Makers of relays, solenoids and small transformers need to wind fine enamelled copper wire onto plastic bobbins in quantity. Each coil also needs its two wire ends wrapped round the bobbin's pins and the wire parted, which costs more handwork than the winding. They need an automatic multi-spindle coil winding machine that one operator feeds with full pallets. About 150 machines a year are wanted.

Customers keep their tooling. Pallets hold twelve bobbins in a row at 55 mm pitch, sit on 5 mm pins in a 600 x 90 mm rectangle, its middle 9 mm to the right of the row's, and weigh up to 3 kg. Arbors have a 10 mm shank, 30 mm long; wire nozzles have a 3 mm shank. Pins may stand along the bobbin's axis or square to it.

The machine works two shifts in an ordinary workshop. Cut wire ends must be caught, and clippings must stay out of the electrics. After an emergency stop, or with power or air lost, nothing raised may fall. It is moved by hand on a level floor.

The maker is a general machine builder with cutting, welding, machining and painting. Its suppliers offer castings, forgings, extrusions, mouldings, printed parts, gears, springs, heat treatment, plating, electronics and catalogue motion parts.

| Target | Limit |
|---|---|
| Bobbin | to 40 mm across, 80 mm long |
| Wire | 0.05 to 0.25 mm, at 0.15 to 4 N |
| Winding speed, wire to 0.1 mm | at least 10,000 turns/min |
| Output, coils of 1,000 turns | at least 2,000 an hour |
| Arbor seat, runout | at most 0.05 mm |
| Bobbin row above floor | 850 to 1,050 mm |
| Overall, doors and drawer shut, controls in any position | 1,700 wide, 1,600 deep, 1,750 mm high |
| Mass | at most 800 kg |
| Supply | 220 V single-phase, 16 A socket; air at 6 bar |

---

**What the wire asks for**

1. *Load case.* I size for 5 N a wire on a 22 mm radius, a little above the brief. Twelve wires pull the nozzles with 12 x 5 = 60 N and load the spindles with 60 x 0.022 = 1.3 N m.

2. *Time.* Twelve coils at 2,000 an hour leave 12 x 3,600 / 2,000 = 21.6 s a cycle. A thousand turns at 10,000 turns/min take 6 s. The other 15 s cover loading, wrapping and parting, so all twelve coils must do each step together.

**Turning bobbins, moving nozzles**

3. *Bobbins turn.* Flyers that carry the wire round still bobbins would lose no time at the pins. But 40 mm bobbins at 55 mm pitch leave 15 mm between them, and two flyers and a wire clamp would share it. With turning bobbins an 8 mm clamp stands there with 3.5 mm on each side.

4. *The nozzles make the moves.* Moving the spindle row instead would carry its motor and belts along and shift the place where the loader must find the arbors. The spindles therefore stay on the frame, and one bar with twelve 3 mm seats moves in three axes and tilts.

**Twelve spindles from one motor**

5. *Drive.* Twelve servos with 45 mm wide drives would take 540 mm of cabinet width. One 1.5 kW servo drives the middle pair through a 60:20 tooth belt, and ten short link belts pass the motion outward. The full load asks 1.3 x 3 = 4 N m of the motor's 4.8. At 4,000 rpm, for 12,000 at the spindles, its 1.5 kW leave 1.2 N m there. Fine wire at 0.7 N asks 12 x 0.7 x 0.02 = 0.2 N m, which leaves 1 N m for the drag of belts and bearings. Each belt has an eccentric idler.

6. *Bearings.* A 6001 in front is clamped and locates the spindle. A 6201, 99 mm behind it, slides under a 50 N wave spring, so heat cannot jam the pair. It sits close to the belts, which pull hardest. Its estimated life on the middle pair is some 20,000 h at 12,000 rpm, or five years of two shifts at 4,000 h a year.

7. *One block for the row.* Twelve separate front housings would each add a placing error. One C45 block has all its seats bored in one set-up. The spindles are hardened 42CrMo4, with journals and arbor socket ground in one holding.

**Reaching the pins**

8. *Travels.* An 80 mm bobbin plus room for its pins gives 110 mm along the spindle. The clamps stand 27.5 mm to either side of each spindle, and the nozzle must circle beyond them: 110 mm sideways. The lift has 70 mm.

9. *Slides.* The two flat slides share one kit: size 20 rails and a 16 x 10 ball screw with a 400 W servo. Thrust is 2π x 1.27 / 0.010 = 800 N before losses, against 60 N of wire. The lift has a 5 mm lead and a 1.3 N m brake, which holds 2π x 1.3 / 0.005 = 1.6 kN, against a head estimated at under 60 kg, or 600 N.

10. *Tilt.* Two back-to-back cylinders work on 32 mm cranks. The 35 mm stage swings the bar 70° to upright, and the 10 mm stage adds 20°. That gives 90° without a fifth servo. The nozzles stand upright for square pins, and come within 20° of the bobbin's axis for the others.

11. *Head beam.* Its envelope is 894 x 102 x 130 mm, a 32 kg billet if milled from solid. At 150 a year a sand pattern pays, so it is cast in A356 with 2° draft, 3 mm fillets and 10 mm pocket floors.

**Holding and parting the ends**

12. *Break, don't cut.* Thirteen pairs of scissors would need sharpening. A 0.25 mm wire breaks at about 0.049 mm² x 250 N/mm² = 12 N, so twelve need 150 N, which the slides can pull. That the tilt cylinders hold the bar meanwhile is to be tested.

13. *Clamps.* Thirteen sprung fingers close on polyurethane pads. The spring gives 32 N at 19 mm below the pivot, so the tip, 85 mm above it, presses with 32 x 19 / 85 = 7 N. That alone does not hold thick wire, so the nozzle first lays a turn round the shut jaws. Springs close and air opens, so lost air drops no wire.

14. *Tails.* The clamp bar moves 60 mm forward and swings 110° by rack and pinion, over a 660 x 257 mm opening with a drawer below.

**Loading without a crash**

15. A single 180 mm cylinder would be simpler, but has no definite halt on the way. I put 120 mm of fast approach and 60 mm of slow push in series. The pallet also lifts 40 mm and shifts 20 mm to strip the coils. Two 16 mm bores lift with 2 x 201 x 0.6 = 241 N; pallet and moving parts weigh about 100 N.

**Even tension**

16. Each wire has a magnetic brake and a sprung take-up arm. The fitted brakes go from 0.5 to 5.5 N and shed 25 W, for thick wire. Their heavy rotors would tug at fine wire on every start, so twelve smaller ones, for 0.1 to 5.5 N and 15 W, come loose with the machine and screw into the same threads. The model leaves them out. The arm swings 40° and stores an estimated 93 mm, more than the 70 mm lift. Swinging the bar upright frees another 40 x (1 - cos 70°) = 26 mm, so the sequence of moves must be laid out never to free both in full. There are sixteen arms and eyelets, four more than the wires.

**Frame and controls**

17. Welded S235 tube carries a 10 mm table. A bolted box of 20 mm plate on it holds spindles and slides. The cabinet lies under the table, with filtered fans, sealed doors and membrane grommets against clippings. Pilot checks hold pallet, clamp bar and nozzle bar when air is dumped, unless the valves return meanwhile, as on a power failure.

**Making**

- Frame: sawn tube and cut plate, welded, stress-relieved, table faced and drilled afterwards.
- Covers, doors, drawer, guards: 1 to 2 mm sheet, laser-cut, bent, coated. This needs no tools at 150 a year.
- Front walls, deck, long bars: milled on a portal mill, so that each row of holes has one zero.
- Rail beds, ram and screw housings: 6061, milled, anodised.
- Spindles, housings, trunnions: turned and ground.
- Bought: servos, drives, controller, screws, rails, bearings, belts, cylinders, valves, brakes, wire sensor, feet, castors.

**Assembly**

1. Weld the frame, with the doors on their hinges, and coat it; fit feet and castors.
2. Bolt down the headstock walls. Build the spindle row on the bench, push it onto its dowels, fit motor and belts.
3. Slide the clamp shafts into their ball bushes, build the clamp unit on the bench and screw it to them.
4. Close the deck; stack sideways slide, traverse and lift.
5. Hang beam, nozzle bar and tilt cylinders; align the bar to the spindles.
6. Fit loader, portals, covers, pendant and tensioner box.
7. Fit the cabinet, pipe, wire and test.

**Check against the brief**

- Bobbin 40 x 80 mm: met for winding, with 3.5 mm beside each clamp and 110 mm of traverse; loading is to be tested, as a 40 mm bobbin leaves only 2 mm for the pallet's floor. Bobbins longer than 60 mm can meet their arbors in the fast approach, which must then be throttled; what that takes of the 21.6 s has to be worked out.
- Customers' tooling: met in size, with arbor sockets 10 mm wide and 30 deep, 3 mm nozzle seats, and 5 mm pallet pins at 600 x 90 mm, set 9 mm to the right.
- Wire at 0.15 to 4 N: the two sets of brakes span 0.1 to 5.5 N; the drag of felt and eyelets at the low end is to be tested.
- 10,000 turns/min on fine wire: met by calculation, 12,000 at the spindles. On a full 40 mm coil the small brake's 15 W then allow 15 / 21 = 0.7 N, to be tested.
- 2,000 coils an hour: to be tested, with the guard opened for every pallet. Thick wire on large bobbins asks most of the brakes: 1,000 turns of 40 mm at 4 N put 126 x 4 = 504 J into each. The small ones would shed only 15 x 21.6 = 324 J a cycle, the fitted ones shed 25 x 21.6 = 540 J. In the 6 s of winding their 46 g steel rotors warm by at most 504 / (46 x 0.46) = 24 K. How warm the tensioner box gets from 12 x 23 = 280 W is to be tested.
- Runout 0.05 mm: to be tested.
- Row height: met, 943 mm.
- Overall: met without the guard, about 1,515 wide with the pendant out to the right and the head fully left, 1,440 deep, 1,580 mm high. The guard has 1,600 - 1,440 = 160 mm of depth and 1,700 - 1,515 = 185 mm of width left.
- Mass: estimated 655 to 695 kg; to be weighed.
- Supply: air met, 6 bar. The 16 A are not shown: 3,000 / 220 = 14 A leaves out the drives' losses and power factor, so the current over a cycle must be worked out from their data before release.
- Pins square to the axis: met, with the nozzles upright. Pins along it: to be tested, as the nozzles stop 20° short.
- Nothing falls: missed. The brake holds by calculation, as long as the lift belt is whole; the pilot checks are to be tested, above all on a power failure, when the valves return while air is still escaping. That air would open the checks, so pallet, clamp bar and nozzle bar need valves that vent both sides when unpowered, with a second coil each, and the emergency stop must cut these coils too. The interface board drives only nine coils, so outputs for four more have to be worked out. The lift's brake must sit on the screw, not the motor; its 1.3 N m hold the same 1.6 kN there. Above the pulley the hood leaves only 12 mm, so the brake's seat and a taller hood have to be worked out. The hood runs 5 mm under the screen guide, so it can rise only in front of the roof, which leaves 400 - 368 = 32 mm behind the screw's axis.
- Cut ends caught, clippings kept out, moved by hand on four castors: to be tested.

Weak spots I accept:

- Each fitted brake sheds 25 W, so at 5 N the wire may run at only 5 m/s continuously. A change between thick and fine wire can mean changing twelve brakes.
- The clamps open fully only from about 5.2 bar.

One I cannot accept: the front is open for loading, and so are the sides as far back as the blue covers. Belts and screws are covered, but the turning bobbins are not. A clear guard over front, sides and top must stay locked until everything behind it stands still, and nothing may start while it is open. What it costs in depth, width and cycle time has to be worked out.

Guard, screw brake and valves are not yet in the model that follows, and hold up its release.

design.py (build123d, millimetres) builds the pieces and their assembly, and ends with product, the parts list, where each made piece names the folder of its shop programs. Part 1 of 10:

FILE: design.py
"""Twelve-spindle automatic coil winder.

x runs along the spindle row from the middle of the machine, y from the front of the base to the rear, z up from the floor.
A size that is a pair is a span (from, to) along the axis that its name ends in.
"""

import functools
import itertools
import math
from typing import NamedTuple

from build123d import *


RIGHT, LEFT, BACK, FRONT, UP, DOWN = (1, 0, 0), (-1, 0, 0), (0, 1, 0), (0, -1, 0), (0, 0, 1), (0, 0, -1)


def pm(half, centre=0):
    return (centre - half, centre + half)


def mid(span):
    return (span[0] + span[1]) / 2


def size(span):
    return span[1] - span[0]


def inset(span, by):
    return (span[0] + by, span[1] - by)


def sides(*xs):
    return [side * x for side in (-1, 1) for x in xs]


def row(count, pitch, centre=0):
    return [centre + (k - (count - 1) / 2) * pitch for k in range(count)]


def around(centres, half):
    return [v for centre in centres for v in pm(half, centre)]


def grid(*axes):
    """Every point with one value from each axis; an axis is a number or a list of them."""
    points = [()]
    for values in axes:
        points = [(*p, v) for p in points for v in (values if isinstance(values, (list, tuple)) else [values])]
    return points


def polar(radius, degrees, centre=(0, 0)):
    return (centre[0] + radius * math.cos(math.radians(degrees)), centre[1] + radius * math.sin(math.radians(degrees)))


def diagonal(half, centre):
    return [(centre[0] + side * half, centre[1] + side * half) for side in (-1, 1)]


def rail_holes(guide, length, centre=0):
    return row(int((length - guide.pitch / 2) // guide.pitch) + 1, guide.pitch, centre)


def facing(at, way, x_way=None):
    """The place whose z axis points along way."""
    return Location(Plane(origin=at, x_dir=x_way or (BACK if way[0] else RIGHT), z_dir=way))


class Screws(NamedTuple):
    """A screw pattern. at: where each thread begins; way: toward the head; grip: what is clamped; sink: counterbore depth."""

    standard: str
    d: float
    length: float
    grip: float
    way: tuple
    at: list
    sink: float = 0


class Air(NamedTuple):
    """An air cylinder. out: rod shoulder ahead of the front face when drawn in; thread: d, pitch, length; bolts: square, d."""

    bore: float
    stroke: float
    side: float
    length: float
    rod: float
    out: float
    thread: tuple
    bolts: tuple
    cap: float = 8
    piston: float = 8


class Guide(NamedTuple):
    """A profile rail and its block. hole: d, counterbore, seat height; block: length, width, top; bolts: along, across, d."""

    width: float
    height: float
    pitch: float
    hole: tuple
    block: tuple
    bolts: tuple


class Key(NamedTuple):
    """A shaft's key. proud: how far it stands out of the shaft; span: from the motor's flange, or from the hub's face."""

    shaft: float
    width: float
    proud: float
    span: tuple


class Idler(NamedTuple):
    """A flanged roller on a belt's back, whose post is turned about an off-centre screw and clamped by it. drop: below the spindles."""

    d: float
    track: float
    post: float
    screw: float
    throw: float
    drop: float


# ---- Fasteners and catalogue sizes
CAP, BUTTON, GRUB = "ISO4762", "ISO7380", "ISO4026"
PITCH = {3: 0.5, 4: 0.7, 5: 0.8, 6: 1, 8: 1.25, 10: 1.5, 16: 2}
CLEARANCE = {3: 3.4, 4: 4.5, 5: 5.5, 6: 6.6, 8: 9, 10: 11}
COUNTERBORE = {3: 6.5, 4: 8, 5: 10, 6: 11, 8: 15, 10: 18}
CAP_HEAD = {3: (5.5, 2.5), 4: (7, 3), 5: (8.5, 4), 6: (10, 5), 8: (13, 6), 10: (16, 8)}  # across, key
BUTTON_HEAD = {3: (5.7, 1.65, 2), 4: (7.6, 2.2, 2.5), 5: (9.5, 2.75, 3), 6: (10.5, 3.3, 4)}  # across, high, key
BEARING_6900, BEARING_6901 = (10, 13.8, 22, 6), (12, 15.8, 24, 6)  # bore, over the inner ring, outside, width
BEARING_6001, BEARING_6201 = (12, 17.1, 28, 8), (12, 18.4, 32, 10)
RAIL_20 = Guide(20, 17.5, 60, (6, 9.5, 9), (78, 44, 30), (36, 32, 5))
RAIL_15 = Guide(15, 15, 60, (4.5, 7.5, 9.5), (61, 34, 28), (26, 26, 4))
MINI_15 = Guide(15, 10, 40, (3.5, 6, 5.5), (59, 32, 16), (25, 25, 3))
BUSH_SHAFT, BUSH_D, BUSH_L, BUSH_FLANGE, BUSH_FLANGE_T, BUSH_HOLES = 20, 32, 80, 42, 8, pm(15.2)  # LMK20L
SERVO_60_HOLES = [polar(35, a) for a in (45, 135, 225, 315)]
SERVO_130_HOLES = [polar(72.5, a) for a in (45, 135, 225, 315)]
SERVO_60_SEAT, SERVO_SOCKETS, BRAKE_SOCKET, SOCKET_H = 50, (-54, -28), -76, 12
KEY_8, KEY_14, KEY_22, KEYWAY_ROOM = Key(8, 2, 0.8, (2, 18)), Key(14, 5, 2, (10, 28)), Key(22, 6, 2.5, (20, 52)), 0.3  # parallel keys DIN 6885 A
CROSS_PIN = (4, 22)  # spring pin ISO 8752
LOCK_NUT_D, LOCK_NUT_H, LOCK_NUT_GRUB, FINE_PITCH = {10: 18, 12: 22}, 8, 4, 1  # precision lock nuts: outside for each thread
NIPPLE_UNDER_TOP, SIDE_NIPPLE_HEIGHT, UNION = 6, 16, (7, 10)  # grease ports of a rail block; a tube union: across, long
BALL_NUT_D, LIFT_NUT_D, FK_D = 28, 24, 36  # bodies of the 16 and 12 ball nuts, and of the FK 12 support
BELT_PITCH, BELT_PITCH_LINE, BELT_BACK = 5, 0.57, 1.7  # 5M
PORT_IN, THROTTLE_OUTLET = 7, (19, 0, 10)  # a port from a cylinder's end; the tube mouth of a throttle
PLAY, PIN_GRIP, RING_GRIP = 0.05, 0.02, 0.008  # running play; interference of a dowel and of a bearing's inner ring
ROD_PLAY, LEAD_IN = 0.02, 0.4  # off a shaft that runs in a ball bush (g6); chamfer at the mouth of a bearing's seat
RACEWAY = 0.8  # depth of the groove in a ball bearing's inner ring
HAND_CHAMFER = 0.5  # on edges that the operator handles
SHEET, PANEL, SPARE_HOLE_D = 1.5, 2, 3.3

# ---- Materials and finishes
S235, DC01, C45, CRMO = "mild steel S235", "steel DC01", "steel C45", "alloy steel 42CrMo4"
AL, ACETAL = "aluminium 6061-T6", "acetal (POM)"
GREY, BLUE, ORANGE, BLACK = "#d2d5d2 paint", "#2470bd paint", "#efa21e paint", "#151617 paint"
ANODISED, NICKEL, BRIGHT, BLACKENED, BLACK_PLASTIC = "aluminium", "nickel", "steel", "blackened steel", "black plastic"

# ---- Base
HALF_WIDTH, DEPTH = 580, 1060
FRAME_Z, TABLE_Z = (107, 660), (660, 670)
TABLE_TOP = TABLE_Z[1]
TUBE, TUBE_WALL, VENT_D = 50, 4, 6
POST_X, SIDE_RAIL_X, DRAWER_RAIL_X = (497, 577), (507, 577), (335, 385)
FRONT_POST_Y, MID_POST_Y, REAR_POST_Y = (2, 62), (465, 525), (998, 1058)
LOW_RAIL_Z, HIGH_RAIL_Z = (FRAME_Z[0], FRAME_Z[0] + TUBE), (FRAME_Z[1] - TUBE, FRAME_Z[1])
CROSS_RAIL_FRONTS = (FRONT_POST_Y[0], MID_POST_Y[0], REAR_POST_Y[1] - TUBE)
BEARER_Y = (350, 400)
TABLE_X, TABLE_Y = pm(577.5), (-156, REAR_POST_Y[1])
SCRAP_X, SCRAP_Y = pm(330), (88, 345)
TABLE_SPARE_HOLES = grid(pm(557), -8) + grid(pm(488), 62) + [(0, -130)]
CABLE_WAY_D, CABLE_WAYS, SIGNAL_WAY = 65, grid((-60, 330), 930), (-130, 972)
GROMMET_LIP, TABLE_GROMMET, MAINS_GROMMET, ROOF_GROMMET = 2, (60, CABLE_WAY_D), (26, 32), (6, 10)  # bore, hole
MEMBRANE_T, CABLE_PASSES = 2, {  # for each way, where its bundles pierce the grommet's membrane, and their diameters
    CABLE_WAYS[0]: {"spindle": ((0, 0), 13)},
    CABLE_WAYS[1]: {"sideways": ((5, -18), 12), "traverse": ((17, 0), 12), "lift": ((0, 2), 13), "mains": ((-18, 10), 8.5)},
    SIGNAL_WAY: {"J3": ((2, -18), 8.5), "J4": ((-14, -12), 7), "J5": ((-19, 5), 3.5), "J6": ((0, 0), 3.5), "valves": ((10, 12), 7), "dump": ((-8, 18), 4), "pendant": ((20, -4), 5)},
}
FOOT_PLATE_X, FOOT_PLATE_Y, FOOT_PLATE_Z = (420, 575), (2, 152), (87, FRAME_Z[0])
FOOT_AT, FOOT_D, FOOT_H, FOOT_NUT_AT = (555, 28), 80, 130, 46
CASTOR_AT, CASTOR_WHEEL, CASTOR_TRAIL, CASTOR_DROP, CASTOR_TURNS = (455, 80), (65, 44), 22, 53, (-10, -10, 170, 170)
CASTOR_CROWN, CASTOR_RIB, CASTOR_GROOVE, CASTOR_CHEEK, CASTOR_AXLE_D = 4, 8, 1.5, 3, 10
CASTOR_RACE_D, CASTOR_RACE_Z, CASTOR_YOKE_Z, KING_PIN, KING_PIN_HEAD = 68, (-8, -3), (-17, -8), 16, (26, 3)
SIDE_PANEL_Z, PANEL_FRONT_EDGE, PANEL_REAR_EDGE = (105, 668), 500, 522
HANGER_AT, HANGER_W = 330, 36
FAN_AT, FAN, FAN_T, FAN_HOLES, GUARD, GUARD_T = (810, 244), 120, 25, 52.5, 125, 10
KNEE_X, KNEE_Z = pm(575), (LOW_RAIL_Z[1] + 1, HIGH_RAIL_Z[0] - 1)
KNEE_SCREW_X, KNEE_SCREW_ZS = 548, row(3, 199, mid(FRAME_Z))
TAB = (30, 12, 35)
SLEEVE_HALF, SLEEVE_Y, SLEEVE_FLOOR = 360, (80, 462), 503
GLIDE_T, GLIDE_W = 0.5, 20
DRAWER_HALF, DRAWER_Y, DRAWER_Z, DRAWER_PULL = 357.5, (80, MID_POST_Y[0] - SHEET), (SLEEVE_FLOOR + SHEET + GLIDE_T, 608.5), 300
HANDLE_HOLES, HANDLE_AT = pm(66), 547
DOOR_X, DOOR_Z, DOOR_RIM = (2, 493), (161, 606), 9.5
DOOR_FRAME_Y, DOOR_LAP, DOOR_SEAL, DOOR_SEAL_INSET = (1046, 1050), 22, (12, 12), 6  # seal: wide, free height
HINGE_AT, HINGE_ZS, LOCK_AT, LOCK_REACH = (495, 1066), (230, 537), (45, mid(DOOR_Z)), 20
LOCK_RAMP = (4, 18, 4.5)  # the cam's wings: from, to, drop

PANEL_FRONT_SCREWS = Screws(BUTTON, 5, 10, PANEL, FRONT, grid(pm(mid(POST_X)), FRONT_POST_Y[0], (125, 358, 590)))
PANEL_REAR_SCREWS = PANEL_FRONT_SCREWS._replace(way=BACK, at=grid(pm(mid(POST_X)), REAR_POST_Y[1], (125, 590)))
KNEE_SCREWS = Screws(BUTTON, 5, 10, SHEET, FRONT, grid(pm(KNEE_SCREW_X), MID_POST_Y[0], KNEE_SCREW_ZS) + [(0, MID_POST_Y[0], KNEE_SCREW_ZS[0])])
SLEEVE_SCREWS = Screws(BUTTON, 5, 10, SHEET, DOWN, grid(pm(372), (110, 292), HIGH_RAIL_Z[0]))
HANDLE_SCREWS = Screws(BUTTON, 6, 12, SHEET, BACK, grid(HANDLE_HOLES, DRAWER_Y[0], HANDLE_AT))
FAN_SCREWS = Screws(CAP, 4, 35, FAN_T + PANEL, LEFT, [(HALF_WIDTH, *at) for at in diagonal(FAN_HOLES, FAN_AT)])

# ---- Headstock and spindles
SPINDLES, SPINDLE_PITCH, SPINDLE_HEIGHT = 12, 55, 943
SPINDLE_XS = row(SPINDLES, SPINDLE_PITCH)
WALL_T, WALL_SEAM, FRONT_WALL_X, FRONT_WALL_Y = 20, 1.5, pm(494), (402, 422)
LOWER_WALL_Z, UPPER_WALL_Z = (TABLE_TOP, 827), (827, 1013)
SIDE_WALL_AT, RIB_AT = 458, 185
DECK_X, DECK_Y, DECK_Z = pm(468), (FRONT_WALL_Y[1], 850), (970, 990)
HAND_HOLE_X, HAND_HOLE_L, SLING_HOLE_D, SLING_HOLE_AT = (-410, -230), 200, 50, (360, 110)  # in the deck
WALL_WINDOW_Y, WALL_WINDOW_Z, BELT_ROOM = (490, 790), (720, 860), (510, 901)
WALL_CLAMP_HOLES = grid((460, 820), (730, 860))  # hold the walls on the mill
SPINDLE_BLOCK_X, SPINDLE_FLANGE_Y, SPINDLE_BLOCK_Y = pm(324), (386, FRONT_WALL_Y[0]), (346, 386)
SPINDLE_FLANGE_H, SPINDLE_BLOCK_H = 70, 40
SPINDLE_CAP_Y, SPINDLE_CAP_D, SPINDLE_CAP_H, SPINDLE_CAP_BORE, SPINDLE_CAP_RELIEF = (340, 348), 42, 35, 16, 24  # bore and relief
SPINDLE_CAP_GAP = 0.2  # under the flange, so that the spigot clamps the narrowest ring
FRONT_BEARING_Y = (SPINDLE_CAP_Y[1], SPINDLE_CAP_Y[1] + BEARING_6001[3])  # between the cap's spigot and the block's shoulder
HOUSING_Y, HOUSING_D, HOUSING_SPIGOT_D, HOUSING_GRIP, HOUSING_BORE = (372, 456), 38, 25, 0.03, 18
REAR_BEARING_Y = (HOUSING_Y[1] - BEARING_6201[3], HOUSING_Y[1])
SPINDLE_Y, SPINDLE_D, SHOULDER_D, SLINGER_D, SLINGER_Y = (279, 497), 22, 15.5, 26, (332, 339)
SOCKET_D, SOCKET_DEPTH, SLIT_W, SLIT_DEPTH = 10, 30, 2, 20  # arbor socket 10 H7
NOSE_NUT_Y, NOSE_NUT_D, NOSE_D, NUT_RELIEF_Y, NUT_RELIEF_D = (282, 300), 31, 18, (289, 292), 22.4
NOSE_CONE_Y, NOSE_TAPER, NOSE_THREAD_Y = (283, 290), 10, (291, 303)
NECK_Y, NECK_D, UNDERCUT_Y, UNDERCUT_D, FLAT_DEPTH = (359, 443), 11.7, (FRONT_BEARING_Y[0], FRONT_BEARING_Y[0] + 1.5), 11.5, 1
SPACER_TUBE, SPACER_BORE, SPACER_L = 16, 12.1, REAR_BEARING_Y[0] - FRONT_BEARING_Y[1]
WAVE_SPRING, WAVE_ROOM, RING_PLAY = (26.5, 31.5, 0.35), 2, 0.008  # inside, outside, strip; its fitted height; the outer rings slide into their seats
REAR_SEAT_Y = (REAR_BEARING_Y[0] - WAVE_ROOM, HOUSING_Y[1])
HOUSING_WAY_D, DOWEL, DOWEL_SLOT, BLOCK_DOWELS = HOUSING_D + 2, (10, 24), 14, grid(pm(5 * SPINDLE_PITCH), SPINDLE_HEIGHT + 18)
TOMMY_D, TOMMY_AT = 5, 320  # a bar through it holds the spindle while the nose nut is tightened
SMALL_TEETH, MOTOR_TEETH, PULLEY_HUB, PULLEY_TRACKS = 20, 60, (24, 2), (16, 10)
TRACK_YS, PULLEY_END = (467.5, 482), 488.5
TAIL_THREAD_Y = (PULLEY_END - 2, SPINDLE_Y[1])
FLAT_Y = (HOUSING_Y[1] - 0.5, SPINDLE_Y[1])
LINKS = [n for n in range(1, SPINDLES) if n != SPINDLES // 2]  # link belt n lies on spindles n and n + 1, an odd one on the rear track
LINK_IDLER, MOTOR_IDLER, IDLER_FLANGE, IDLER_THREAD = Idler(28, 10, 16, 6, 3, 20), Idler(40, 16, 24, 8, 5, 42.5), 2, 12
IDLER_XS = {n: mid(SPINDLE_XS[n - 1 : n + 1]) for n in LINKS}
MOTOR_HEIGHT, MOTOR_PULLEY_AT, MOTOR_PULLEY_HUB = 790, 491, (42, 14)
MOTOR_BRACKET_X, MOTOR_BRACKET_Y, MOTOR_BRACKET_TOP, MOTOR_BRACKET_T, GUARD_GAP = pm(98), (499, 599), 870, 12, 2.5
MOTOR_FACE = MOTOR_BRACKET_Y[0] + MOTOR_BRACKET_T
TAIL_BUSH_AT, TAIL_BUSH_Y, TAIL_BUSH_D = (350, 941), (396, 418), 26
ROW_GUARD_Y, ROW_GUARD_FLOOR, ROW_GUARD_LIP = (FRONT_WALL_Y[1] + 1, BELT_ROOM[0] + 2), 899, 24
OUTER_GUARD_X = (RIB_AT + WALL_T / 2 + 1, 400)  # it is drawn out to the rear, past the cable stanchion
MOTOR_GUARD_X, MOTOR_GUARD_Z = pm(70), (720, ROW_GUARD_FLOOR - 1)

WALL_FOOT_SCREWS = Screws(CAP, 10, 25, size(TABLE_Z), DOWN, grid(sides(RIB_AT, SIDE_WALL_AT), (452, 820), TABLE_TOP))
LOWER_WALL_SCREWS = Screws(CAP, 8, 25, 12, FRONT, grid(pm(SIDE_WALL_AT), FRONT_WALL_Y[1], 681) + grid(pm(RIB_AT), FRONT_WALL_Y[1], 804), 8)
UPPER_WALL_SCREWS = Screws(CAP, 8, 25, 12, FRONT, grid(pm(RIB_AT), FRONT_WALL_Y[1], 893), 8)
DECK_FRONT_SCREWS = Screws(CAP, 8, 25, 12, FRONT, grid(pm(383), FRONT_WALL_Y[1], mid(DECK_Z)), 8)
DECK_SCREWS = Screws(CAP, 8, 25, 11, UP, grid(sides(RIB_AT, SIDE_WALL_AT), (540, 830), DECK_Z[0]), 9)
SPINDLE_BLOCK_SCREWS = Screws(BUTTON, 5, 25, size(SPINDLE_FLANGE_Y), FRONT, grid(row(5, 148), FRONT_WALL_Y[0], pm(29, SPINDLE_HEIGHT)))
SPINDLE_CAP_SCREWS = Screws(CAP, 3, 12, 6, FRONT, grid(pm(12.5), SPINDLE_BLOCK_Y[0], pm(12.5, SPINDLE_HEIGHT)))
MOTOR_BRACKET_SCREWS = Screws(CAP, 8, 20, MOTOR_BRACKET_T, UP, grid(pm(84), (540, 582), TABLE_TOP))
SPINDLE_MOTOR_SCREWS = Screws(CAP, 8, 25, 12, BACK, [(x, MOTOR_FACE, MOTOR_HEIGHT + z) for x, z in SERVO_130_HOLES])
TAIL_BUSH_SCREWS = Screws(CAP, 4, 10, 2, FRONT, grid(around(pm(TAIL_BUSH_AT[0]), 6), FRONT_WALL_Y[0], 961), 4)
ROW_GUARD_SCREWS = Screws(BUTTON, 4, 10, SHEET, DOWN, grid(around((0, *pm(mid(OUTER_GUARD_X))), 93), ROW_GUARD_Y[1] + 14, DECK_Z[0]))
MOTOR_GUARD_SCREWS = Screws(BUTTON, 4, 8, SHEET, FRONT, grid(pm(86), MOTOR_BRACKET_Y[0], MOTOR_HEIGHT))

# ---- Wire clamps
FINGER_XS = row(SPINDLES + 1, SPINDLE_PITCH)
SWING_AXIS = (281, 851)
CLAMP_BAR_X, CLAMP_BAR_Y, CLAMP_BAR_Z = pm(372), (258, 300), pm(15, SWING_AXIS[1])
TANG_X, TANG_Y = (353, 384), pm(6, SWING_AXIS[0])
CHEEK_X, CHEEK_Y, CHEEK_Z, CHEEK_NOSE = (388, 405), (256, 338), (712, 875), (225, 829)
RIGHT_CHEEK_FRONT, HOSE_PIN_AT, HOSE_PIN_X, HOSE_PIN_D = 242, (235, 848), (-396, -372), 8
NOSE_SPARE_HOLE, CHEEK_SIDE_HOLES = (-mid(CHEEK_X), HOSE_PIN_AT[1]), grid(240, (845, 865))
CAP_X, CAP_HALF = (CHEEK_X[1], 410), 17
UPRIGHT_X, UPRIGHT_Y, UPRIGHT_Z = (254, 266), (300, 354), (689, 797)
WING_X, WING_Y, WING_Z = (UPRIGHT_X[1], CHEEK_X[0]), (322, CHEEK_Y[1]), (720, 760)
CROSSBAR_X, CROSSBAR_Y, LOWER_CROSSBAR_Z, UPPER_CROSSBAR_Z = pm(UPRIGHT_X[0]), (WING_Y[1], UPRIGHT_Y[1]), (UPRIGHT_Z[0], 705), (771, UPRIGHT_Z[1])
CROSSBAR_NECK_X, CROSSBAR_END_Z = (217, 224), (781, UPRIGHT_Z[1])  # the upper bar's underside rises toward its ends
CROSS_ROD_X, CROSS_ROD_AT, CROSS_ROD_D, CROSS_ROD_HOLE_D = pm(398), (270, 776), 8, 8.1
CLAMP_SHAFTS, CLAMP_SHAFT_Y = grid(pm(300), mid(WING_Z)), (WING_Y[1], 548)
ADVANCE, ADVANCE_AT = Air(32, 60, 45, 93, 12, FRONT_WALL_Y[1] - CROSSBAR_Y[1], (10, 1.25, 14), (34, 5)), (135, 780)
GRIP = Air(12, 5, 25, 22, 6, 3.5, None, (15.5, 4), 5, 6)  # its plain rod stands clear of the shut finger
GRIP_OPENING = 4  # degrees
GRIP_HEIGHT, GRIP_PORT, GRIP_THREAD, GRIP_SINK, TEE_HALF, TEE_HEIGHT = 847, 12, 9, 3.5, 11, 9
FINGER_W, FINGER_T, FINGER_BEND, FINGER_HOLE_D, FINGER_HOLE_ZS = 8, 6, 8, 2.5, (923, 930)
FINGER_FACE = [(262, 868), (259, 892), (280, 906), (276, 935)]  # hip, knee, elbow and wrist
FINGER_TIP_W, FINGER_TIP_Y, FINGER_TOP = 4, (277, 281), 958
FINGER_TAIL_Y, FINGER_TAIL_Z = (266.5, 270), (838, 853)
FINGER_CROWN = (265.3, 845.5, 4)  # y, z, radius: the rod bears here, far from the pivot, for the last 1.2 of its stroke
FINGER_PIVOT, FINGER_ROD_D, FINGER_PLAY = (266, 862), 3, 0.1
COMB_X, COMB_Y = inset((FINGER_XS[0], FINGER_XS[-1]), -14), (CLAMP_BAR_Y[0], FINGER_PIVOT[0] + FINGER_ROD_D / 2)
COMB_GROOVE_Y, COMB_GROOVE_Z = (pm(FINGER_ROD_D / 2, at) for at in FINGER_PIVOT)
FINGER_SLOT_Y, FINGER_SLOT_W = (261, 273), 9  # room for a finger's tail in comb and bar
ANVIL_D, ANVIL_AT, ANVIL_Z, ANVIL_THREAD = 5, 292, (805, 918), 10
JAW_Y, JAW_Z, JAW_SPIGOT_D, JAW_VENT_D = (287.5, 297), (904, 957), 4, 2  # spigot and vent
JAW_PAD_W, JAW_PAD_Y, JAW_PAD_Z = 6, (FINGER_TIP_Y[1], 282.5), (938, 956)
SPRING_WIRE, SPRING_D, SPRING_FITTED, SPRING_FREE, SPRING_COILS = 1, 8, 16, 23.5, 7  # 32 N on the finger's tail, 7 N on the pad
SPRING_SEAT, SPRING_HEIGHT = FINGER_TAIL_Y[1], 843
POST_PLATE_X, POST_PLATE_Y, POST_PLATE_Z = pm(352), (250, 310), (807, 811)
POST_PLATE_BAY_X, POST_PLATE_BAY_EDGE = (248, 276), 274  # between its ears the plate's front edge is set back
POST_SPACER_X, POST_SPACER_Y = (339, 351), (275, CLAMP_BAR_Y[1])
MODULE, PINION_TEETH, PINION_X, PINION_HUB_X, BACKLASH = 1, 26, (-432, -419), (-419, -411), 0.1
PINION_PIN_AT = PINION_HUB_X[0] + 3
RACK_X, RACK_BACK, RACK_Z, RACK_GAPS = (-431, -419), 305, (811, 868), range(-12, 6)  # gaps: in pitches from the pinion's axis
RACK_LINE = SWING_AXIS[0] + MODULE * PINION_TEETH / 2
RACK_PER_DEGREE = math.pi * MODULE * PINION_TEETH / 360
SWING, SWING_AT, SWING_MOUNT_Z = Air(32, 25, 45, 72, 12, 14, (10, 1.25, 16), (34, 5)), (-428, 278), (780, 792)
SWING_RANGE = (0, math.floor(SWING.stroke / RACK_PER_DEGREE))
SWING_MOUNT_HALF, SWING_HEEL_X, SWING_HEEL_REAR, SWING_HEEL_TOP = 24, (-415, -CHEEK_X[1]), 288, 802
RACK_LINK_Z, SWING_NUT_H, RACK_GUIDE_Y, RACK_GUIDE_Z = (804, RACK_Z[0]), 8.4, (299, 319), (840, 872)
TRUNNION_SHOULDER, TRUNNION_END = CHEEK_X[1] - BEARING_6901[3], 1 - PINION_X[0]

CLAMP_BUSH_SCREWS = Screws(CAP, 5, 16, BUSH_FLANGE_T, FRONT, [(x, FRONT_WALL_Y[0], z) for shaft in CLAMP_SHAFTS for x, z in diagonal(BUSH_HOLES[1], shaft)])
ADVANCE_SCREWS = Screws(CAP, 5, 20, 12, FRONT, [(x, FRONT_WALL_Y[1], z) for x, z in diagonal(ADVANCE.bolts[0] / 2, ADVANCE_AT)], 8)
CLAMP_SHAFT_SCREWS = Screws(CAP, 8, 20, 7, FRONT, [(x, WING_Y[1], z) for x, z in CLAMP_SHAFTS], 9)
CHEEK_SCREWS = Screws(CAP, 6, 20, 10, RIGHT, grid(CHEEK_X[0], mid(WING_Y), inset(WING_Z, 8)), 7)
WING_SCREWS = Screws(CAP, 6, 20, size(UPRIGHT_X), LEFT, grid(WING_X[0], mid(WING_Y), inset(WING_Z, 8)))
CROSSBAR_SCREWS = Screws(CAP, 6, 25, size(UPRIGHT_X), RIGHT, grid(CROSSBAR_X[1], mid(CROSSBAR_Y), (mid(LOWER_CROSSBAR_Z), mid(CROSSBAR_END_Z))))
CROSS_ROD_SCREW = Screws(GRUB, 4, 6, 0, FRONT, [(-393, CROSS_ROD_AT[0] - CROSS_ROD_D / 2 - 6, CROSS_ROD_AT[1])], 4)
TANG_SCREWS = Screws(CAP, 5, 20, 11, FRONT, grid(pm(363), TANG_Y[0], pm(9, SWING_AXIS[1])), 6)
CAP_SCREWS = Screws(BUTTON, 3, 12, size(CAP_X), RIGHT, grid(CAP_X[0], pm(13, SWING_AXIS[0]), pm(13, SWING_AXIS[1])))
GRIP_SCREWS = Screws(CAP, GRIP.bolts[1], 50, size(CLAMP_BAR_Y), BACK, [(x, CLAMP_BAR_Y[0], z) for x, z in diagonal(GRIP.bolts[0] / 2, (0, GRIP_HEIGHT))])
ANVIL_SET_SCREW = Screws(GRUB, 4, 5, 0, BACK, [(0, ANVIL_AT + ANVIL_D / 2 + 5, SWING_AXIS[1])], 0.5)
POST_PLATE_SCREWS = Screws(CAP, 5, 40, CLAMP_BAR_Z[0] - POST_PLATE_Z[0], DOWN, grid(pm(mid(POST_SPACER_X)), mid(POST_SPACER_Y), CLAMP_BAR_Z[0]))
SWING_MOUNT_SCREWS = Screws(CAP, 5, 20, 11, RIGHT, grid(-CHEEK_X[1], pm(8, SWING_AT[1]), mid(SWING_MOUNT_Z)), 6)
SWING_SCREWS = Screws(CAP, 5, 16, 6.5, UP, [(x, y, SWING_MOUNT_Z[0]) for x, y in diagonal(SWING.bolts[0] / 2, SWING_AT)], 5.5)
RACK_SCREWS = Screws(CAP, 5, 16, size(RACK_LINK_Z), DOWN, [(mid(RACK_X), 300, RACK_Z[0])])
RACK_GUIDE_SCREWS = Screws(CAP, 5, 40, 31, LEFT, grid(-CHEEK_X[1], 312, (846, 866)))

# ---- Sideways and traverse slides: one kit, drawn along x from its middle, z up from its base
SLIDE_CENTRE, SLIDE_TRAVEL, SLIDE_GAP, SLIDE_PLATE_T, SLIDE_LEAD = 640, 55, 55, 16, 10
SLIDE_RAIL_L, SLIDE_RAIL_YS, SLIDE_BLOCK_XS, RAIL_BED = 416, pm(150), pm(106), (416, 30, 25)
BUFFER, RAIL_SHOULDER, BED_SEAT_DEPTH, BED_SEAT_CORNER, BED_SEAT_ROOM = (17, 28, 13), 3.5, 2, 9, 0.1
SCREW_HEIGHT, FREE_END_X, DRIVE_HOUSING_X, FIXED_END_AT, COUPLING_X = 32, (-115, -95), (228, 303), 218, (256, 290)
DRIVE_HOUSING_WALLS = (14, 12)  # at the support and at the motor
NUT_HOUSING_X, BALL_NUT_X, BALL_NUT_FLANGE = pm(20), (-27, 30), 48
BUFFER_XS = (FREE_END_X[1], BALL_NUT_X[1] + SLIDE_TRAVEL)  # the ball nut runs against a ring at either end, in line with its thrust
BUFFER_BLOCK_X, BUFFER_BLOCK_H = pm(20, BUFFER_XS[1] + BUFFER[2] + 20), 48
DISTRIBUTOR_X, DISTRIBUTOR_Y, DISTRIBUTOR_Z = (105, 135), (58, 118), (35, SLIDE_GAP)
GREASE_OUTLETS, GREASE_TIES = row(5, 11, mid(DISTRIBUTOR_Y)), grid(-32, (40, -40))
BALL_NUT_HOLES, FK_HOLES = [polar(19, a) for a in (45, 135, 225, 315)], [polar(22, a) for a in (45, 135, 225, 315)]
SUPPORT_HOLES, SUPPORT_SHOULDER, BF12_AXIS, BK10_AXIS = pm(23), 32.5, 25, 22
SADDLE_HALF, SADDLE_Y = 170, (408, SLIDE_CENTRE + DRIVE_HOUSING_X[1])
SADDLE_Z = (DECK_Z[1] + SLIDE_GAP, DECK_Z[1] + SLIDE_GAP + SLIDE_PLATE_T)
SADDLE_TAIL_HALF, SADDLE_TAIL_L, SADDLE_WING_ROOT = 55, 75, 470
SADDLE_BAY = (208, 432)  # half width and rear: finger room behind the lift back plate
RAM_SET_BACK, RAM_X, RAM_Y, MOTOR_WELL_X = 45, pm(184), (396, 825), pm(48)
RAM_Z = (SADDLE_Z[1] + SLIDE_GAP, SADDLE_Z[1] + SLIDE_GAP + SLIDE_PLATE_T)
RAM_CHEEK_X, RAM_CHEEK_Z, SHELF_Y, SHELF_Z = (RAM_X[1], 200), (1066, 1222), (RAM_Y[0], 490), (1222, 1232)
X_SLIDE = Pos(0, SLIDE_CENTRE, DECK_Z[1])
Y_SLIDE = Pos(0, SLIDE_CENTRE, SADDLE_Z[1]) * Rot(0, 0, 90)
Y_CARRIAGE = Y_SLIDE * Pos(RAM_SET_BACK, 0, 0)

SLIDE_RAIL_SCREWS = Screws(CAP, 5, 45, BED_SEAT_DEPTH + RAIL_BED[2] + RAIL_20.hole[2], UP, grid(rail_holes(RAIL_20, SLIDE_RAIL_L), SLIDE_RAIL_YS, -BED_SEAT_DEPTH))
FREE_END_SCREWS = Screws(CAP, 6, 50, SCREW_HEIGHT - BF12_AXIS + SUPPORT_SHOULDER, UP, grid(mid(FREE_END_X), SUPPORT_HOLES, 0))
DRIVE_HOUSING_SCREWS = Screws(CAP, 6, 20, 10, UP, grid(pm(25, mid(DRIVE_HOUSING_X)), pm(40), 0))
SLIDE_BLOCK_SCREWS = Screws(CAP, 5, 16, 10, UP, grid(around(SLIDE_BLOCK_XS, RAIL_20.bolts[0] / 2), around(SLIDE_RAIL_YS, RAIL_20.bolts[1] / 2), SLIDE_GAP), 6)
NUT_HOUSING_SCREWS = Screws(CAP, 6, 20, 9, UP, grid(pm(10), pm(23), SLIDE_GAP), 7)
BUFFER_BLOCK_SCREWS = Screws(CAP, 8, 35, 23, UP, grid(BUFFER_BLOCK_X[0] + 12, pm(20), 0), BUFFER_BLOCK_H - 23)
DISTRIBUTOR_SCREWS = Screws(CAP, 5, 20, 10, UP, grid(mid(DISTRIBUTOR_X), pm(16, mid(DISTRIBUTOR_Y)), SLIDE_GAP), 6)
SLIDE_BASE_SCREWS = (SLIDE_RAIL_SCREWS, FREE_END_SCREWS, DRIVE_HOUSING_SCREWS, BUFFER_BLOCK_SCREWS)
BALL_NUT_SCREWS = Screws(CAP, 5, 20, 10, RIGHT, [(NUT_HOUSING_X[1], y, SCREW_HEIGHT + z) for y, z in BALL_NUT_HOLES])
FIXED_END_SCREWS = Screws(CAP, 4, 16, 6, LEFT, [(DRIVE_HOUSING_X[0], y, SCREW_HEIGHT + z) for y, z in FK_HOLES], 4)
SLIDE_MOTOR_SCREWS = Screws(CAP, 5, 16, 7, RIGHT, [(DRIVE_HOUSING_X[1], y, SCREW_HEIGHT + z) for y, z in SERVO_60_HOLES])

# ---- Lift slide
LIFT_RANGE, LIFT_LEAD = (-65, 5), 5
BACK_PLATE_X, BACK_PLATE_Y, BACK_PLATE_Z = pm(203), (380, RAM_Y[0]), (1040, 1266.5)
LIFT_SEAT_DEPTH = 2  # rails and screw supports lie in milled seats
LIFT_RAIL_AT, LIFT_RAIL_Z, LIFT_BLOCK_ZS = 180, (1062, 1254), (1157, 1219)
LIFT_BUFFER, LIFT_BUFFER_STROKE = (13, 22, 8), 3  # a ring at either end of the ball nut's way; the rail stops lie beyond its stroke
LIFT_STOP_Z = (BACK_PLATE_Z[0], LIFT_BLOCK_ZS[0] - RAIL_15.block[0] / 2 + LIFT_RANGE[0] - LIFT_BUFFER_STROKE)
HEAD_CARRIAGE_X, HEAD_CARRIAGE_Y, HEAD_CARRIAGE_Z = (140, 200), (340, BACK_PLATE_Y[0] - RAIL_15.block[2]), pm(62, mid(LIFT_BLOCK_ZS))
LIFT_SCREW_AT, LIFT_MOTOR_AT = (0, BACK_PLATE_Y[0] - BK10_AXIS), (0, 448)
LIFT_FREE_END_Z, LIFT_NUT_Z, LIFT_FIXED_END_Z = (1044, 1064), (1137, 1167), (1190, 1215)
LIFT_BUFFER_ZS = (LIFT_FIXED_END_Z[0] - LIFT_BUFFER[2], LIFT_FREE_END_Z[1])
LIFT_NIPPLE_AT = (38, LIFT_SCREW_AT[1])
LIFT_PULLEY_AT, LIFT_PULLEY_HUB, LIFT_BELT_AT, LIFT_JOURNAL = 1233, (30, 8), 1247.5, KEY_8.shaft
HOOD_X, HOOD_Y, HOOD_Z, TONGUE_HALF, TONGUE_END = pm(207), (322, 492), (1225, 1268), 84, 1125
BELT_WAY_X, SHROUD_Y, SHROUD_RIM = pm(28), (336, BACK_PLATE_Y[0] - 1), 1220

LIFT_RAIL_SCREWS = Screws(CAP, 4, 20, RAIL_15.hole[2], FRONT, grid(pm(LIFT_RAIL_AT), BACK_PLATE_Y[0], row(3, RAIL_15.pitch, mid(LIFT_RAIL_Z))))
LIFT_BLOCK_SCREWS = Screws(CAP, 4, 12, 7, FRONT, grid(around(pm(LIFT_RAIL_AT), 13), HEAD_CARRIAGE_Y[1], around(LIFT_BLOCK_ZS, 13)), 5)
LIFT_STOP_SCREWS = Screws(CAP, 5, 25, 17, FRONT, grid(pm(LIFT_RAIL_AT), BACK_PLATE_Y[0], 1048), 5)
BACK_PLATE_SCREWS = Screws(CAP, 6, 25, 9, FRONT, grid(pm(110), RAM_Y[0], mid(RAM_Z)) + grid(pm(mid(RAM_CHEEK_X)), RAM_Y[0], (1078, 1200)), 7 + LIFT_SEAT_DEPTH)
RAM_CHEEK_SCREWS = Screws(CAP, 6, 30, size(RAM_CHEEK_X), RIGHT, grid(RAM_X[1], row(3, 170, mid(RAM_Y)), mid(RAM_Z)))
LEFT_RAM_CHEEK_SCREWS = RAM_CHEEK_SCREWS._replace(way=LEFT, at=[(-x, y, z) for x, y, z in RAM_CHEEK_SCREWS.at])
SHELF_SCREWS = Screws(CAP, 5, 20, size(SHELF_Z), UP, grid(pm(mid(RAM_CHEEK_X)), (425, 475), SHELF_Z[0]))
LIFT_MOTOR_SCREWS = Screws(CAP, 5, 16, 7, DOWN, [(x, LIFT_MOTOR_AT[1] + y, SHELF_Z[0]) for x, y in SERVO_60_HOLES])
LIFT_SUPPORT_SCREWS = Screws(CAP, 6, 45, SUPPORT_SHOULDER, FRONT, grid(SUPPORT_HOLES, BACK_PLATE_Y[0], (mid(LIFT_FREE_END_Z), *pm(6.5, mid(LIFT_FIXED_END_Z)))))
LIFT_NUT_SCREWS = Screws(CAP, 4, 20, 10, UP, [(*polar(16, a, LIFT_SCREW_AT), LIFT_NUT_Z[1]) for a in (30, 150, 210, 330)])
HOOD_SCREWS = Screws(BUTTON, 4, 10, SHEET, UP, grid(pm(150), mid(BACK_PLATE_Y), BACK_PLATE_Z[1]))

# ---- Nozzle head
BEAM_HALF, BEAM_Y, BEAM_Z, BEAM_WEB = 447, (320, HEAD_CARRIAGE_Y[0]), (1083, 1213), 8
BEAM_ARM_X, BEAM_ARM_FRONT, BEAM_ARM_ROUND, GUSSET, GUSSET_T = (431, BEAM_HALF), 238, 8, (408, 279), 14
BEAM_END = [(BEAM_ARM_FRONT, BEAM_Z[0], BEAM_ARM_ROUND), *grid(BEAM_Y[1], BEAM_Z), (BEAM_ARM_FRONT, BEAM_Z[1], BEAM_ARM_ROUND)]
BEAM_PAD_X, BEAM_PAD_T, BEAM_PAD_HOLES = (333, 377), 1.5, grid(sides(342, 369), (1103, 1200))
BEAM_POCKET_Z, BEAM_POCKETS = (1103, 1190), ((-320, -205), (-195, -100), (-90, 90), (100, 195), (205, 320))
DRAFT, CAST_FILLET, SPOT_FACE, TONGUE_WAY = 2, 3, 2, 6
FASCIA_X, FASCIA_Y, FASCIA_Z, FASCIA_SHOULDER = pm(328), (316, BEAM_Y[0]), (1080, 1212), 5
SIDE_PLATE_X, SIDE_PLATE_Y, SIDE_PLATE_Z, SIDE_PLATE_HEEL = (BEAM_HALF, 465), (232, BEAM_Y[1]), (965, BEAM_Z[1]), 324
SIDE_PLATE_SPARE_HOLES = grid(mid(SIDE_PLATE_X), (1013, 1125))
TILT_AXIS, TILT_POSE, TILT_RANGE = (285, 1005), 70, (0, 90)
TILT = Pos(0, *TILT_AXIS) * Rot(TILT_POSE, 0, 0)  # z from the tilt axis toward the bar
NOZZLE_BAR_X, NOZZLE_BAR_Y, NOZZLE_BAR_Z, NOZZLE_D = pm(443), (-10, 16), (24, 40), 3
HOLDER_HOLE_D, HOLDER_HOLES = 2.5, grid(around(SPINDLE_XS, 20), -3) + grid((FINGER_XS[0], 0, FINGER_XS[-1]), (-2, 11))
BAR_ARM_X, BAR_ARM_Y, HUB_D, HUB_FILLET = (429, NOZZLE_BAR_X[1]), pm(9), 22, 6
BAR_EAR_Y, BAR_EAR_FILLET, BAR_SEAT_Z, BAR_SEAT_RADIUS = pm(NOZZLE_BAR_Y[1]), 3, (NOZZLE_BAR_Z[0], 38), 2
TILT_COLLAR_D = 13.5
CRANK_X, CRANK_W, CRANK_RADIUS, CRANK_ANGLE = (468, 480), 16, 32, 160
CRANK_PIN = polar(CRANK_RADIUS, CRANK_ANGLE + TILT_POSE, TILT_AXIS)
ANCHOR_X, SENSOR_BRACKET_X, ANCHOR_PIN, SENSOR_HEIGHT = (451, 465), (432, 446), (273, 1256), 1253
TILT_CYLINDER_AT, ROD_END_W, ROD_END_REACH, PIN_SPACER, SENSOR_D = 500, 12, 37, (8.2, 12), 8
TILT_LENGTH = math.dist(ANCHOR_PIN, CRANK_PIN)
TILT_LEAN = math.degrees(math.asin((CRANK_PIN[0] - ANCHOR_PIN[0]) / TILT_LENGTH))
TILT_CASE_Z = (-209, -87)  # from the anchor pin
TILT_MAIN = Air(20, 35, 36, 72, 10, 11, (8, 1.25, 18), (25.5, 4))  # stands the nozzles upright, and the trim stage tips them 20 further
TILT_TRIM = Air(20, 10, 36, 50, 10, TILT_LENGTH + TILT_CASE_Z[0] - ROD_END_REACH - 14, (8, 1.25, 18), (25.5, 4))
RUB_BLOCK_X, RUB_BLOCK_Y, RUB_BLOCK_Z = (SIDE_PLATE_X[1], TILT_CYLINDER_AT - TILT_MAIN.side / 2 - 0.5), (243, 297), (1124, 1176)
HOSE_POST_X, HOSE_GUIDE_X, HOSE_POST_Y, HOSE_POST_Z = (-262, -244), (214, 252), (BEAM_Y[1], 350), (1145, 1267)

BEAM_SCREWS = Screws(CAP, 6, 18, BEAM_WEB, FRONT, grid(sides(150, LIFT_RAIL_AT), BEAM_Y[1], (1134, 1179)), SPOT_FACE)
BEAM_NUT_SCREWS = Screws(CAP, 5, 20, BEAM_WEB, FRONT, grid(pm(24), BEAM_Y[1], pm(8, mid(LIFT_NUT_Z))), SPOT_FACE)
HOSE_POST_SCREWS = Screws(CAP, 5, 16, BEAM_WEB, FRONT, grid((mid(HOSE_POST_X), mid(HOSE_GUIDE_X)), BEAM_Y[1], (1155, 1177)), SPOT_FACE)
FASCIA_SCREWS = Screws(BUTTON, 4, 12, size(FASCIA_Y), FRONT, grid(pm(306), BEAM_Y[0], (1094, 1196)) + [(0, BEAM_Y[0], 1094)])
SIDE_PLATE_SCREWS = Screws(CAP, 8, 20, 9, RIGHT, grid(BEAM_HALF, (248, 308), (1106, 1188)), 9)
RUB_BLOCK_SCREWS = Screws(CAP, 4, 20, 10, RIGHT, grid(RUB_BLOCK_X[0], mid(RUB_BLOCK_Y), pm(14, mid(RUB_BLOCK_Z))), 6.5)
ANCHOR_SCREWS = Screws(CAP, 5, 16, 7, UP, grid(sides(mid(SENSOR_BRACKET_X), mid(ANCHOR_X)), pm(18, ANCHOR_PIN[0]), BEAM_Z[1]))
SENSOR_GRUBS = Screws(GRUB, 5, 6, 0, FRONT, grid(pm(mid(SENSOR_BRACKET_X)), ANCHOR_PIN[0] - 10, SENSOR_HEIGHT), 1)

BAR_SCREWS = Screws(CAP, 4, 12, BAR_EAR_Y[1] - BAR_ARM_Y[1], BACK, grid(pm(mid(BAR_ARM_X)), BAR_ARM_Y[1], mid(BAR_SEAT_Z)))
ANCHOR_PIN_SCREWS = Screws(CAP, 8, 50, TILT_CYLINDER_AT + ROD_END_W / 2 - ANCHOR_X[1], RIGHT, [(ANCHOR_X[1], *ANCHOR_PIN)])
CRANK_PIN_SCREWS = Screws(CAP, 8, 35, TILT_CYLINDER_AT + ROD_END_W / 2 - CRANK_X[1], RIGHT, [(CRANK_X[1], *CRANK_PIN)])

# ---- Loader
RISER_X, RISER_Y, RISER_Z = (420, 442), (-145, 152), (TABLE_TOP, 770)
RISER_FOOT_X, RISER_FOOT_Z = (398, RISER_X[0]), (TABLE_TOP, 692)
LOADER_RAIL_Y, RAIL_STOP_Z, RAIL_STOP_T = (RISER_Y[0], 145), (760, 790), 3
SHUTTLE_X, SHUTTLE_Y, SHUTTLE_Z = pm(460), (-107, -49), (RISER_Z[1] + RAIL_15.block[2], 814)
SHUTTLE_MID, SHUTTLE_SPARE_HOLES = mid(SHUTTLE_Y), grid(sides(420, 448), mid(SHUTTLE_Z))
APPROACH = Air(25, 120, 40, 152, 12, 3, (8, 1.25, 12), (28, 5))
PUSH = Air(25, 60, 40, 88, 12, 5, (8, 1.25, 20), (28, 5))
LOADER_STROKE = APPROACH.stroke + PUSH.stroke
PUSH_AT, APPROACH_BRACKET_Y, PUSH_PLATE_Y = (472, 740), (-157, RISER_Y[0]), (SHUTTLE_Y[1], -37)
PUSH_PLATE_X, PUSH_PLATE_TOE = (452, 486), 428
PUSH_REAR, ADAPTER_T, JAM_NUT = SHUTTLE_Y[1] - PUSH.out - PUSH.length, 7, (8, 13, 4)  # nut: thread, flats, high
ADAPTER_Y, ADAPTER_ROOM, JAM_NUT_ROOM = (PUSH_REAR - ADAPTER_T, PUSH_REAR), 1, 18
DOG_X, DOG_Y, DOG_Z = (380, 410), pm(20, SHUTTLE_MID), (762, SHUTTLE_Z[0])
STOP_BLOCK_X, STOP_BLOCK_Y, STOP_BLOCK_Z, STOP_SCREW_AT, ABSORBER_AT = (378, RISER_X[0]), (-126, -114), (734, 792), (404, 770), (388, 782)
STOP_MIDDLE = SHUTTLE_MID + LOADER_STROKE / 2
STOP_SCREW_D, ABSORBER_THREAD, END_STOP_D, SHIFT_NOSE, PALLET_PIN_D = 8, (10, 1), 6, (16, 1.5), 5
STOP_SPAN = 2 * (STOP_MIDDLE - mid(STOP_BLOCK_Y))
LIFT_TABLE_X, LIFT_TABLE_Y, LIFT_TABLE_Z = pm(303), (-108, -40), (838, 853)
GUIDE_POST_AT, POST_HEAD, POST_CLAMP_X, POST_CLAMP_Z = (270, SHUTTLE_MID), (36, 10), (245, 320), (680, 692)
POST_FILLET, POST_CLAMP_SLIT = 1, 1.5
POST_BUFFER, POST_BUFFER_Z = (22, 34), (SHUTTLE_Z[1] + BUSH_FLANGE_T, LIFT_TABLE_Z[0] - POST_HEAD[1])
RAISE = Air(16, 40, 30, 75, 6, 12, (6, 1, 9), (19, 4), 16)
RAISE_AT, RAISE_T, RAISE_PORTS, JOINT_L = (274, -119), 24, (-22, -64), 15
PALLET_X, PALLET_Y, PALLET_Z = pm(337, 9), (-110, 30), (LIFT_TABLE_Z[1] + MINI_15.block[2], 881)
SHIFT_RAIL_AT, SHIFT_RAIL_L, SHIFT_BLOCK_XS = (161, -91), 160, pm(163, mid(PALLET_X))
PALLET_HOLES, PALLET_SPARE_HOLE, LIFT_TABLE_SPARE_HOLES = grid(pm(300, mid(PALLET_X)), (-85, 5)), (-1, 873), grid((-240, -180), mid(LIFT_TABLE_Z))
PALLET_FIXING_HOLES = grid(pm(272, mid(PALLET_X)), (-32, 0)) + grid(SHIFT_BLOCK_XS, -23)
SHIFT, SHIFT_FACE, SHIFT_AT = Air(16, 20, 20, 100, 6, 29, (6, 1, 9), (0, 0), 25), -40, (-125, 848)
SHIFT_BARREL, REED_SWITCH, SHIFT_REEDS = 18, (8, 7, 20), ((-73, 55), (-46, 90))  # each switch: along and round the barrel
SHIFT_BRACKET_END = -7
SHIFT_LUG_X, SHIFT_LUG_Y, LUG_Z = pm(5, mid(PALLET_X)), (-134, PALLET_Y[0]), (841, PALLET_Z[1])
END_LUG_T, END_LUG_Y, END_STOP_HEIGHT = 8, (-98, -64), 847
CHAIN_X, CHAIN_H, CHAIN_BEND, CHAIN_ENDS, CHAIN_PITCH, CHAIN_BRACKET = (338, 375), 22, -130, (-58, 396), 38, 26
CHAIN_WALL, CHAIN_COVER, CHAIN_PIN, CHAIN_LAP, CHAIN_PLAY, CHAIN_PAD = 4, 2, 8, 12, 0.2, 2
ROLLING_LINKS, LYING_LINKS, KNUCKLE = 8, 10, 48  # knuckle: the angle at which two links' inner covers meet
CHAIN_ZS = (TABLE_TOP + CHAIN_H / 2, SHUTTLE_Z[0] - CHAIN_PAD - CHAIN_H / 2)
CHAIN_WINDOW = CHAIN_H * math.tan(math.radians(KNUCKLE / 2))

RISER_SCREWS = Screws(CAP, 6, 35, size(RISER_X), RIGHT, grid(RISER_X[0], row(3, 100, -13), mid(RISER_FOOT_Z)))
RISER_FOOT_SCREWS = Screws(CAP, 6, 25, 15.5, UP, grid(pm(mid(RISER_FOOT_X)), (-63, 137), TABLE_TOP), 6.5)
LOADER_RAIL_SCREWS = Screws(CAP, 4, 20, RAIL_15.hole[2], UP, grid(pm(mid(RISER_X)), rail_holes(RAIL_15, size(LOADER_RAIL_Y), mid(LOADER_RAIL_Y)), RISER_Z[1]))
RAIL_STOP_SCREWS = Screws(BUTTON, 4, 10, RAIL_STOP_T, FRONT, grid(around(pm(mid(RISER_X)), 5), RISER_Y[0], 765))
APPROACH_BRACKET_SCREWS = Screws(CAP, 6, 25, size(APPROACH_BRACKET_Y), FRONT, grid(pm(mid(RISER_X)), RISER_Y[0], pm(11, PUSH_AT[1])))
APPROACH_SCREWS = Screws(BUTTON, 5, 12, 4, BACK, [(x, APPROACH_BRACKET_Y[0], z) for at in pm(PUSH_AT[0]) for x, z in diagonal(APPROACH.bolts[0] / 2, (at, PUSH_AT[1]))], 3)
ADAPTER_SCREWS = Screws(BUTTON, 5, 20, 4, FRONT, [(x, PUSH_REAR, z) for x, z in diagonal(PUSH.bolts[0] / 2, PUSH_AT)], 3)
LOADER_BLOCK_SCREWS = Screws(CAP, 4, 16, 11, UP, grid(around(pm(mid(RISER_X)), 13), pm(13, SHUTTLE_MID), SHUTTLE_Z[0]), 5)
PUSH_PLATE_SCREWS = Screws(CAP, 5, 20, size(PUSH_PLATE_Y), BACK, grid(sides(435, 453), SHUTTLE_Y[1], mid(SHUTTLE_Z)))
DOG_SCREWS = Screws(CAP, 5, 20, 10, UP, grid(pm(mid(DOG_X)), pm(12, SHUTTLE_MID), SHUTTLE_Z[0]), 6)
STOP_BLOCK_SCREWS = Screws(CAP, 5, 35, size(RISER_X), RIGHT, grid(RISER_X[0], pm(STOP_SPAN / 2, STOP_MIDDLE), (741, 753)))
LOADER_BUSH_SCREWS = Screws(CAP, 5, 16, BUSH_FLANGE_T, UP, [(*hole, SHUTTLE_Z[1]) for x in pm(GUIDE_POST_AT[0]) for hole in diagonal(BUSH_HOLES[1], (x, SHUTTLE_MID))])
GUIDE_POST_SCREWS = Screws(CAP, 4, 16, 10, UP, grid(sides(*pm(13.5, GUIDE_POST_AT[0])), SHUTTLE_MID, LIFT_TABLE_Z[0]), 5)
POST_CLAMP_SCREWS = Screws(CAP, 5, 25, 14, FRONT, grid(pm(253), SHUTTLE_MID, mid(POST_CLAMP_Z)))
RAISE_SCREWS = Screws(CAP, 4, 30, RAISE_T, FRONT, grid(around(pm(RAISE_AT[0]), RAISE.bolts[0] / 2), SHUTTLE_Y[0], mid(SHUTTLE_Z)))
RAISE_LUG_SCREWS = Screws(CAP, 5, 16, 6, FRONT, grid(around(pm(RAISE_AT[0]), 15), LIFT_TABLE_Y[0], 847))
SHIFT_RAIL_SCREWS = Screws(CAP, 3, 12, MINI_15.hole[2], UP, grid(sides(*rail_holes(MINI_15, SHIFT_RAIL_L, SHIFT_RAIL_AT[0])), SHIFT_RAIL_AT[1], LIFT_TABLE_Z[1]))
SHIFT_BLOCK_SCREWS = Screws(CAP, 3, 12, 8.5, UP, grid(around(SHIFT_BLOCK_XS, 12.5), pm(12.5, SHIFT_RAIL_AT[1]), PALLET_Z[0]), 3.5)
SHIFT_BRACKET_SCREWS = Screws(BUTTON, 4, 12, 5, FRONT, grid((-24, -13), LIFT_TABLE_Y[0], mid(LIFT_TABLE_Z)))
SHIFT_LUG_SCREWS = Screws(CAP, 4, 30, 20, FRONT, [(mid(PALLET_X), PALLET_Y[0], mid(PALLET_Z))], 4)
END_LUG_SCREWS = Screws(CAP, 4, 12, 4, RIGHT, grid(PALLET_X[1], pm(8, mid(END_LUG_Y)), mid(PALLET_Z)), 4)
CHAIN_FOOT_SCREWS = Screws(BUTTON, 4, 10, CHAIN_COVER, UP, grid(around(pm(mid(CHAIN_X)), 8), CHAIN_ENDS[1] - 14, TABLE_TOP))
CHAIN_HEAD_SCREWS = Screws(CAP, 4, 16, 11.5, UP, grid(around(pm(mid(CHAIN_X)), 8), CHAIN_ENDS[0] - 8, SHUTTLE_Z[0]), 4.5)
